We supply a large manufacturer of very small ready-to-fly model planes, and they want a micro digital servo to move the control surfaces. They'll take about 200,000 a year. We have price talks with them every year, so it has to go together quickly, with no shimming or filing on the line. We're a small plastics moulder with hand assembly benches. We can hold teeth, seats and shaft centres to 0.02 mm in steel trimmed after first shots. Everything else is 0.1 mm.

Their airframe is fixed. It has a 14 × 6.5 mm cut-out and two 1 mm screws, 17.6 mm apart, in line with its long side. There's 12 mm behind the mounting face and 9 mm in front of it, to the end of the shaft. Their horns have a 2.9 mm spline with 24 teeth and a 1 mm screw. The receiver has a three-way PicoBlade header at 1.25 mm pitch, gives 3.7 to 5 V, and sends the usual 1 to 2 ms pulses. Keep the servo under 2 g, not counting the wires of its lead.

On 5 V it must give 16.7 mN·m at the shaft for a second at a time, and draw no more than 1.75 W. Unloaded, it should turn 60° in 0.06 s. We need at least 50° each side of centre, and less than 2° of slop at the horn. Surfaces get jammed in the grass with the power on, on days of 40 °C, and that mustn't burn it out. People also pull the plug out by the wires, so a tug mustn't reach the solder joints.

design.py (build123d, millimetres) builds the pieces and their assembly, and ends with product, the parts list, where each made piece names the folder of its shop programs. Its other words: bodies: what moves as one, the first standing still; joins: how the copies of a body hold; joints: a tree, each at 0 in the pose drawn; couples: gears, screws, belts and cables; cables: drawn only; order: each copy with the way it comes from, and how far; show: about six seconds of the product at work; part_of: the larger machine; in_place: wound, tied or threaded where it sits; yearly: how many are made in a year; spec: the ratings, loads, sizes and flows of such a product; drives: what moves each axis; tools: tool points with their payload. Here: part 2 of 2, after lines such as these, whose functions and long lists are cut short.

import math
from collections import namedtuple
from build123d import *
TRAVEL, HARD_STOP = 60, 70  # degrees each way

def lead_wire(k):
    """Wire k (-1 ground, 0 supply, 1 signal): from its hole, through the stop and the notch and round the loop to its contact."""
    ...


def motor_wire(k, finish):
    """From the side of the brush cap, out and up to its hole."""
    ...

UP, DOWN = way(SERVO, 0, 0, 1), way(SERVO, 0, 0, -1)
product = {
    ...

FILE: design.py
    # One rail, VCC: 3.7 to 5 V from the receiver through plug way 2 and the red wire, back by the brown wire and way 1; 4 mA idle, 0.35 A at most at stall on 5 V.
    # Command: 1 to 2 ms pulses of 2.5 V or more on way 3 and the orange wire, through R1 to a TTL input of the controller U1.
    # Motor: bridge Q1 to Q4 on VCC, each gate on a pin of its own of U1, through the two fine wires from holes J2.
    # Position sensor: the potentiometer across VCC, its wiper on U1's 10-bit ADC (0.21 degrees or 1.8 us a count), through its three legs in the board.
    # There is no brake, fan or stop button: taking the supply away stops it.
    "cables": [*[lead_wire(k) for k in (-1, 0, 1)], motor_wire(0, "blue plastic"), motor_wire(1, "red plastic")],
    "order": [
        {"put": ["Middle case-1"]},
        {"group": "motor", "steps": [{"put": ["Motor stator-1", "Motor brush cap-1", "Motor rotor-1"]}, {"put": ["Motor pinion-1"], "from": UP, "travel": 4}]},
        {"put": ["@motor"], "from": DOWN, "travel": 10},
        {"put": ["Potentiometer body-1", "Potentiometer shaft-1"], "from": DOWN, "travel": 13},
        # The lead comes tested, with its plug on. Its bare ends go in through the bottom cover's notch and the cover slides down to the plug.
        # Lead and motor wires are soldered from the board's top while it is still outside the case, the potentiometer's legs from below once it is in.
        {"put": ["Control board-1"], "from": DOWN, "travel": 6},
        {"put": ["Lead anchor-1"], "in_place": "poured"},
        {"put": ["Gear pin-1"], "from": UP, "travel": 9},
        # Grease goes on the pin, the sensor shaft and the deck, and on each gear's teeth and the journal as they are stacked
        {"put": ["Gear grease-1"], "in_place": "poured"},
        {"put": ["First gear-1"], "from": UP, "travel": 7},
        {"put": ["Second gear-1"], "from": UP, "travel": 7},
        {"put": ["Third gear-1"], "from": UP, "travel": 6},
        {"put": ["Output gear-1"], "from": UP, "travel": 5},
        {"put": ["Top cover-1"], "from": UP, "travel": 10},
        {"put": ["Bottom cover-1"], "from": DOWN, "travel": 6},
        {"put": ["Top screw-1"], "from": UP, "travel": 18},
        {"put": ["Base screw-1"], "from": DOWN, "travel": 14},
        {"put": ["Label-1"], "from": [0, 0, 1], "travel": 4},
        {"put": ["Label-2"], "from": [0, 0, -1], "travel": 4},
        # At the last test, two command pulses teach U1 its clock's error and the sensor's centre
        {"put": ["Plug housing-1", "Plug contact-1", "Plug contact-2", "Plug contact-3"], "from": [0, 0, 1], "travel": 8},
    ],
    "show": [{"move": {"output": TRAVEL}, "seconds": 1.2}, {"move": {"output": -TRAVEL}, "seconds": 2}, {"move": {"output": TRAVEL / 2}, "seconds": 1.6}, {"move": {"output": 0}, "seconds": 1.2}],
    "part_of": "model aircraft",
    "spec": {"grams": 1.7, "volts": 5, "watts": 1.75, "loads": [{"joint": "output", "newton_metres": 0.0167}]},
}
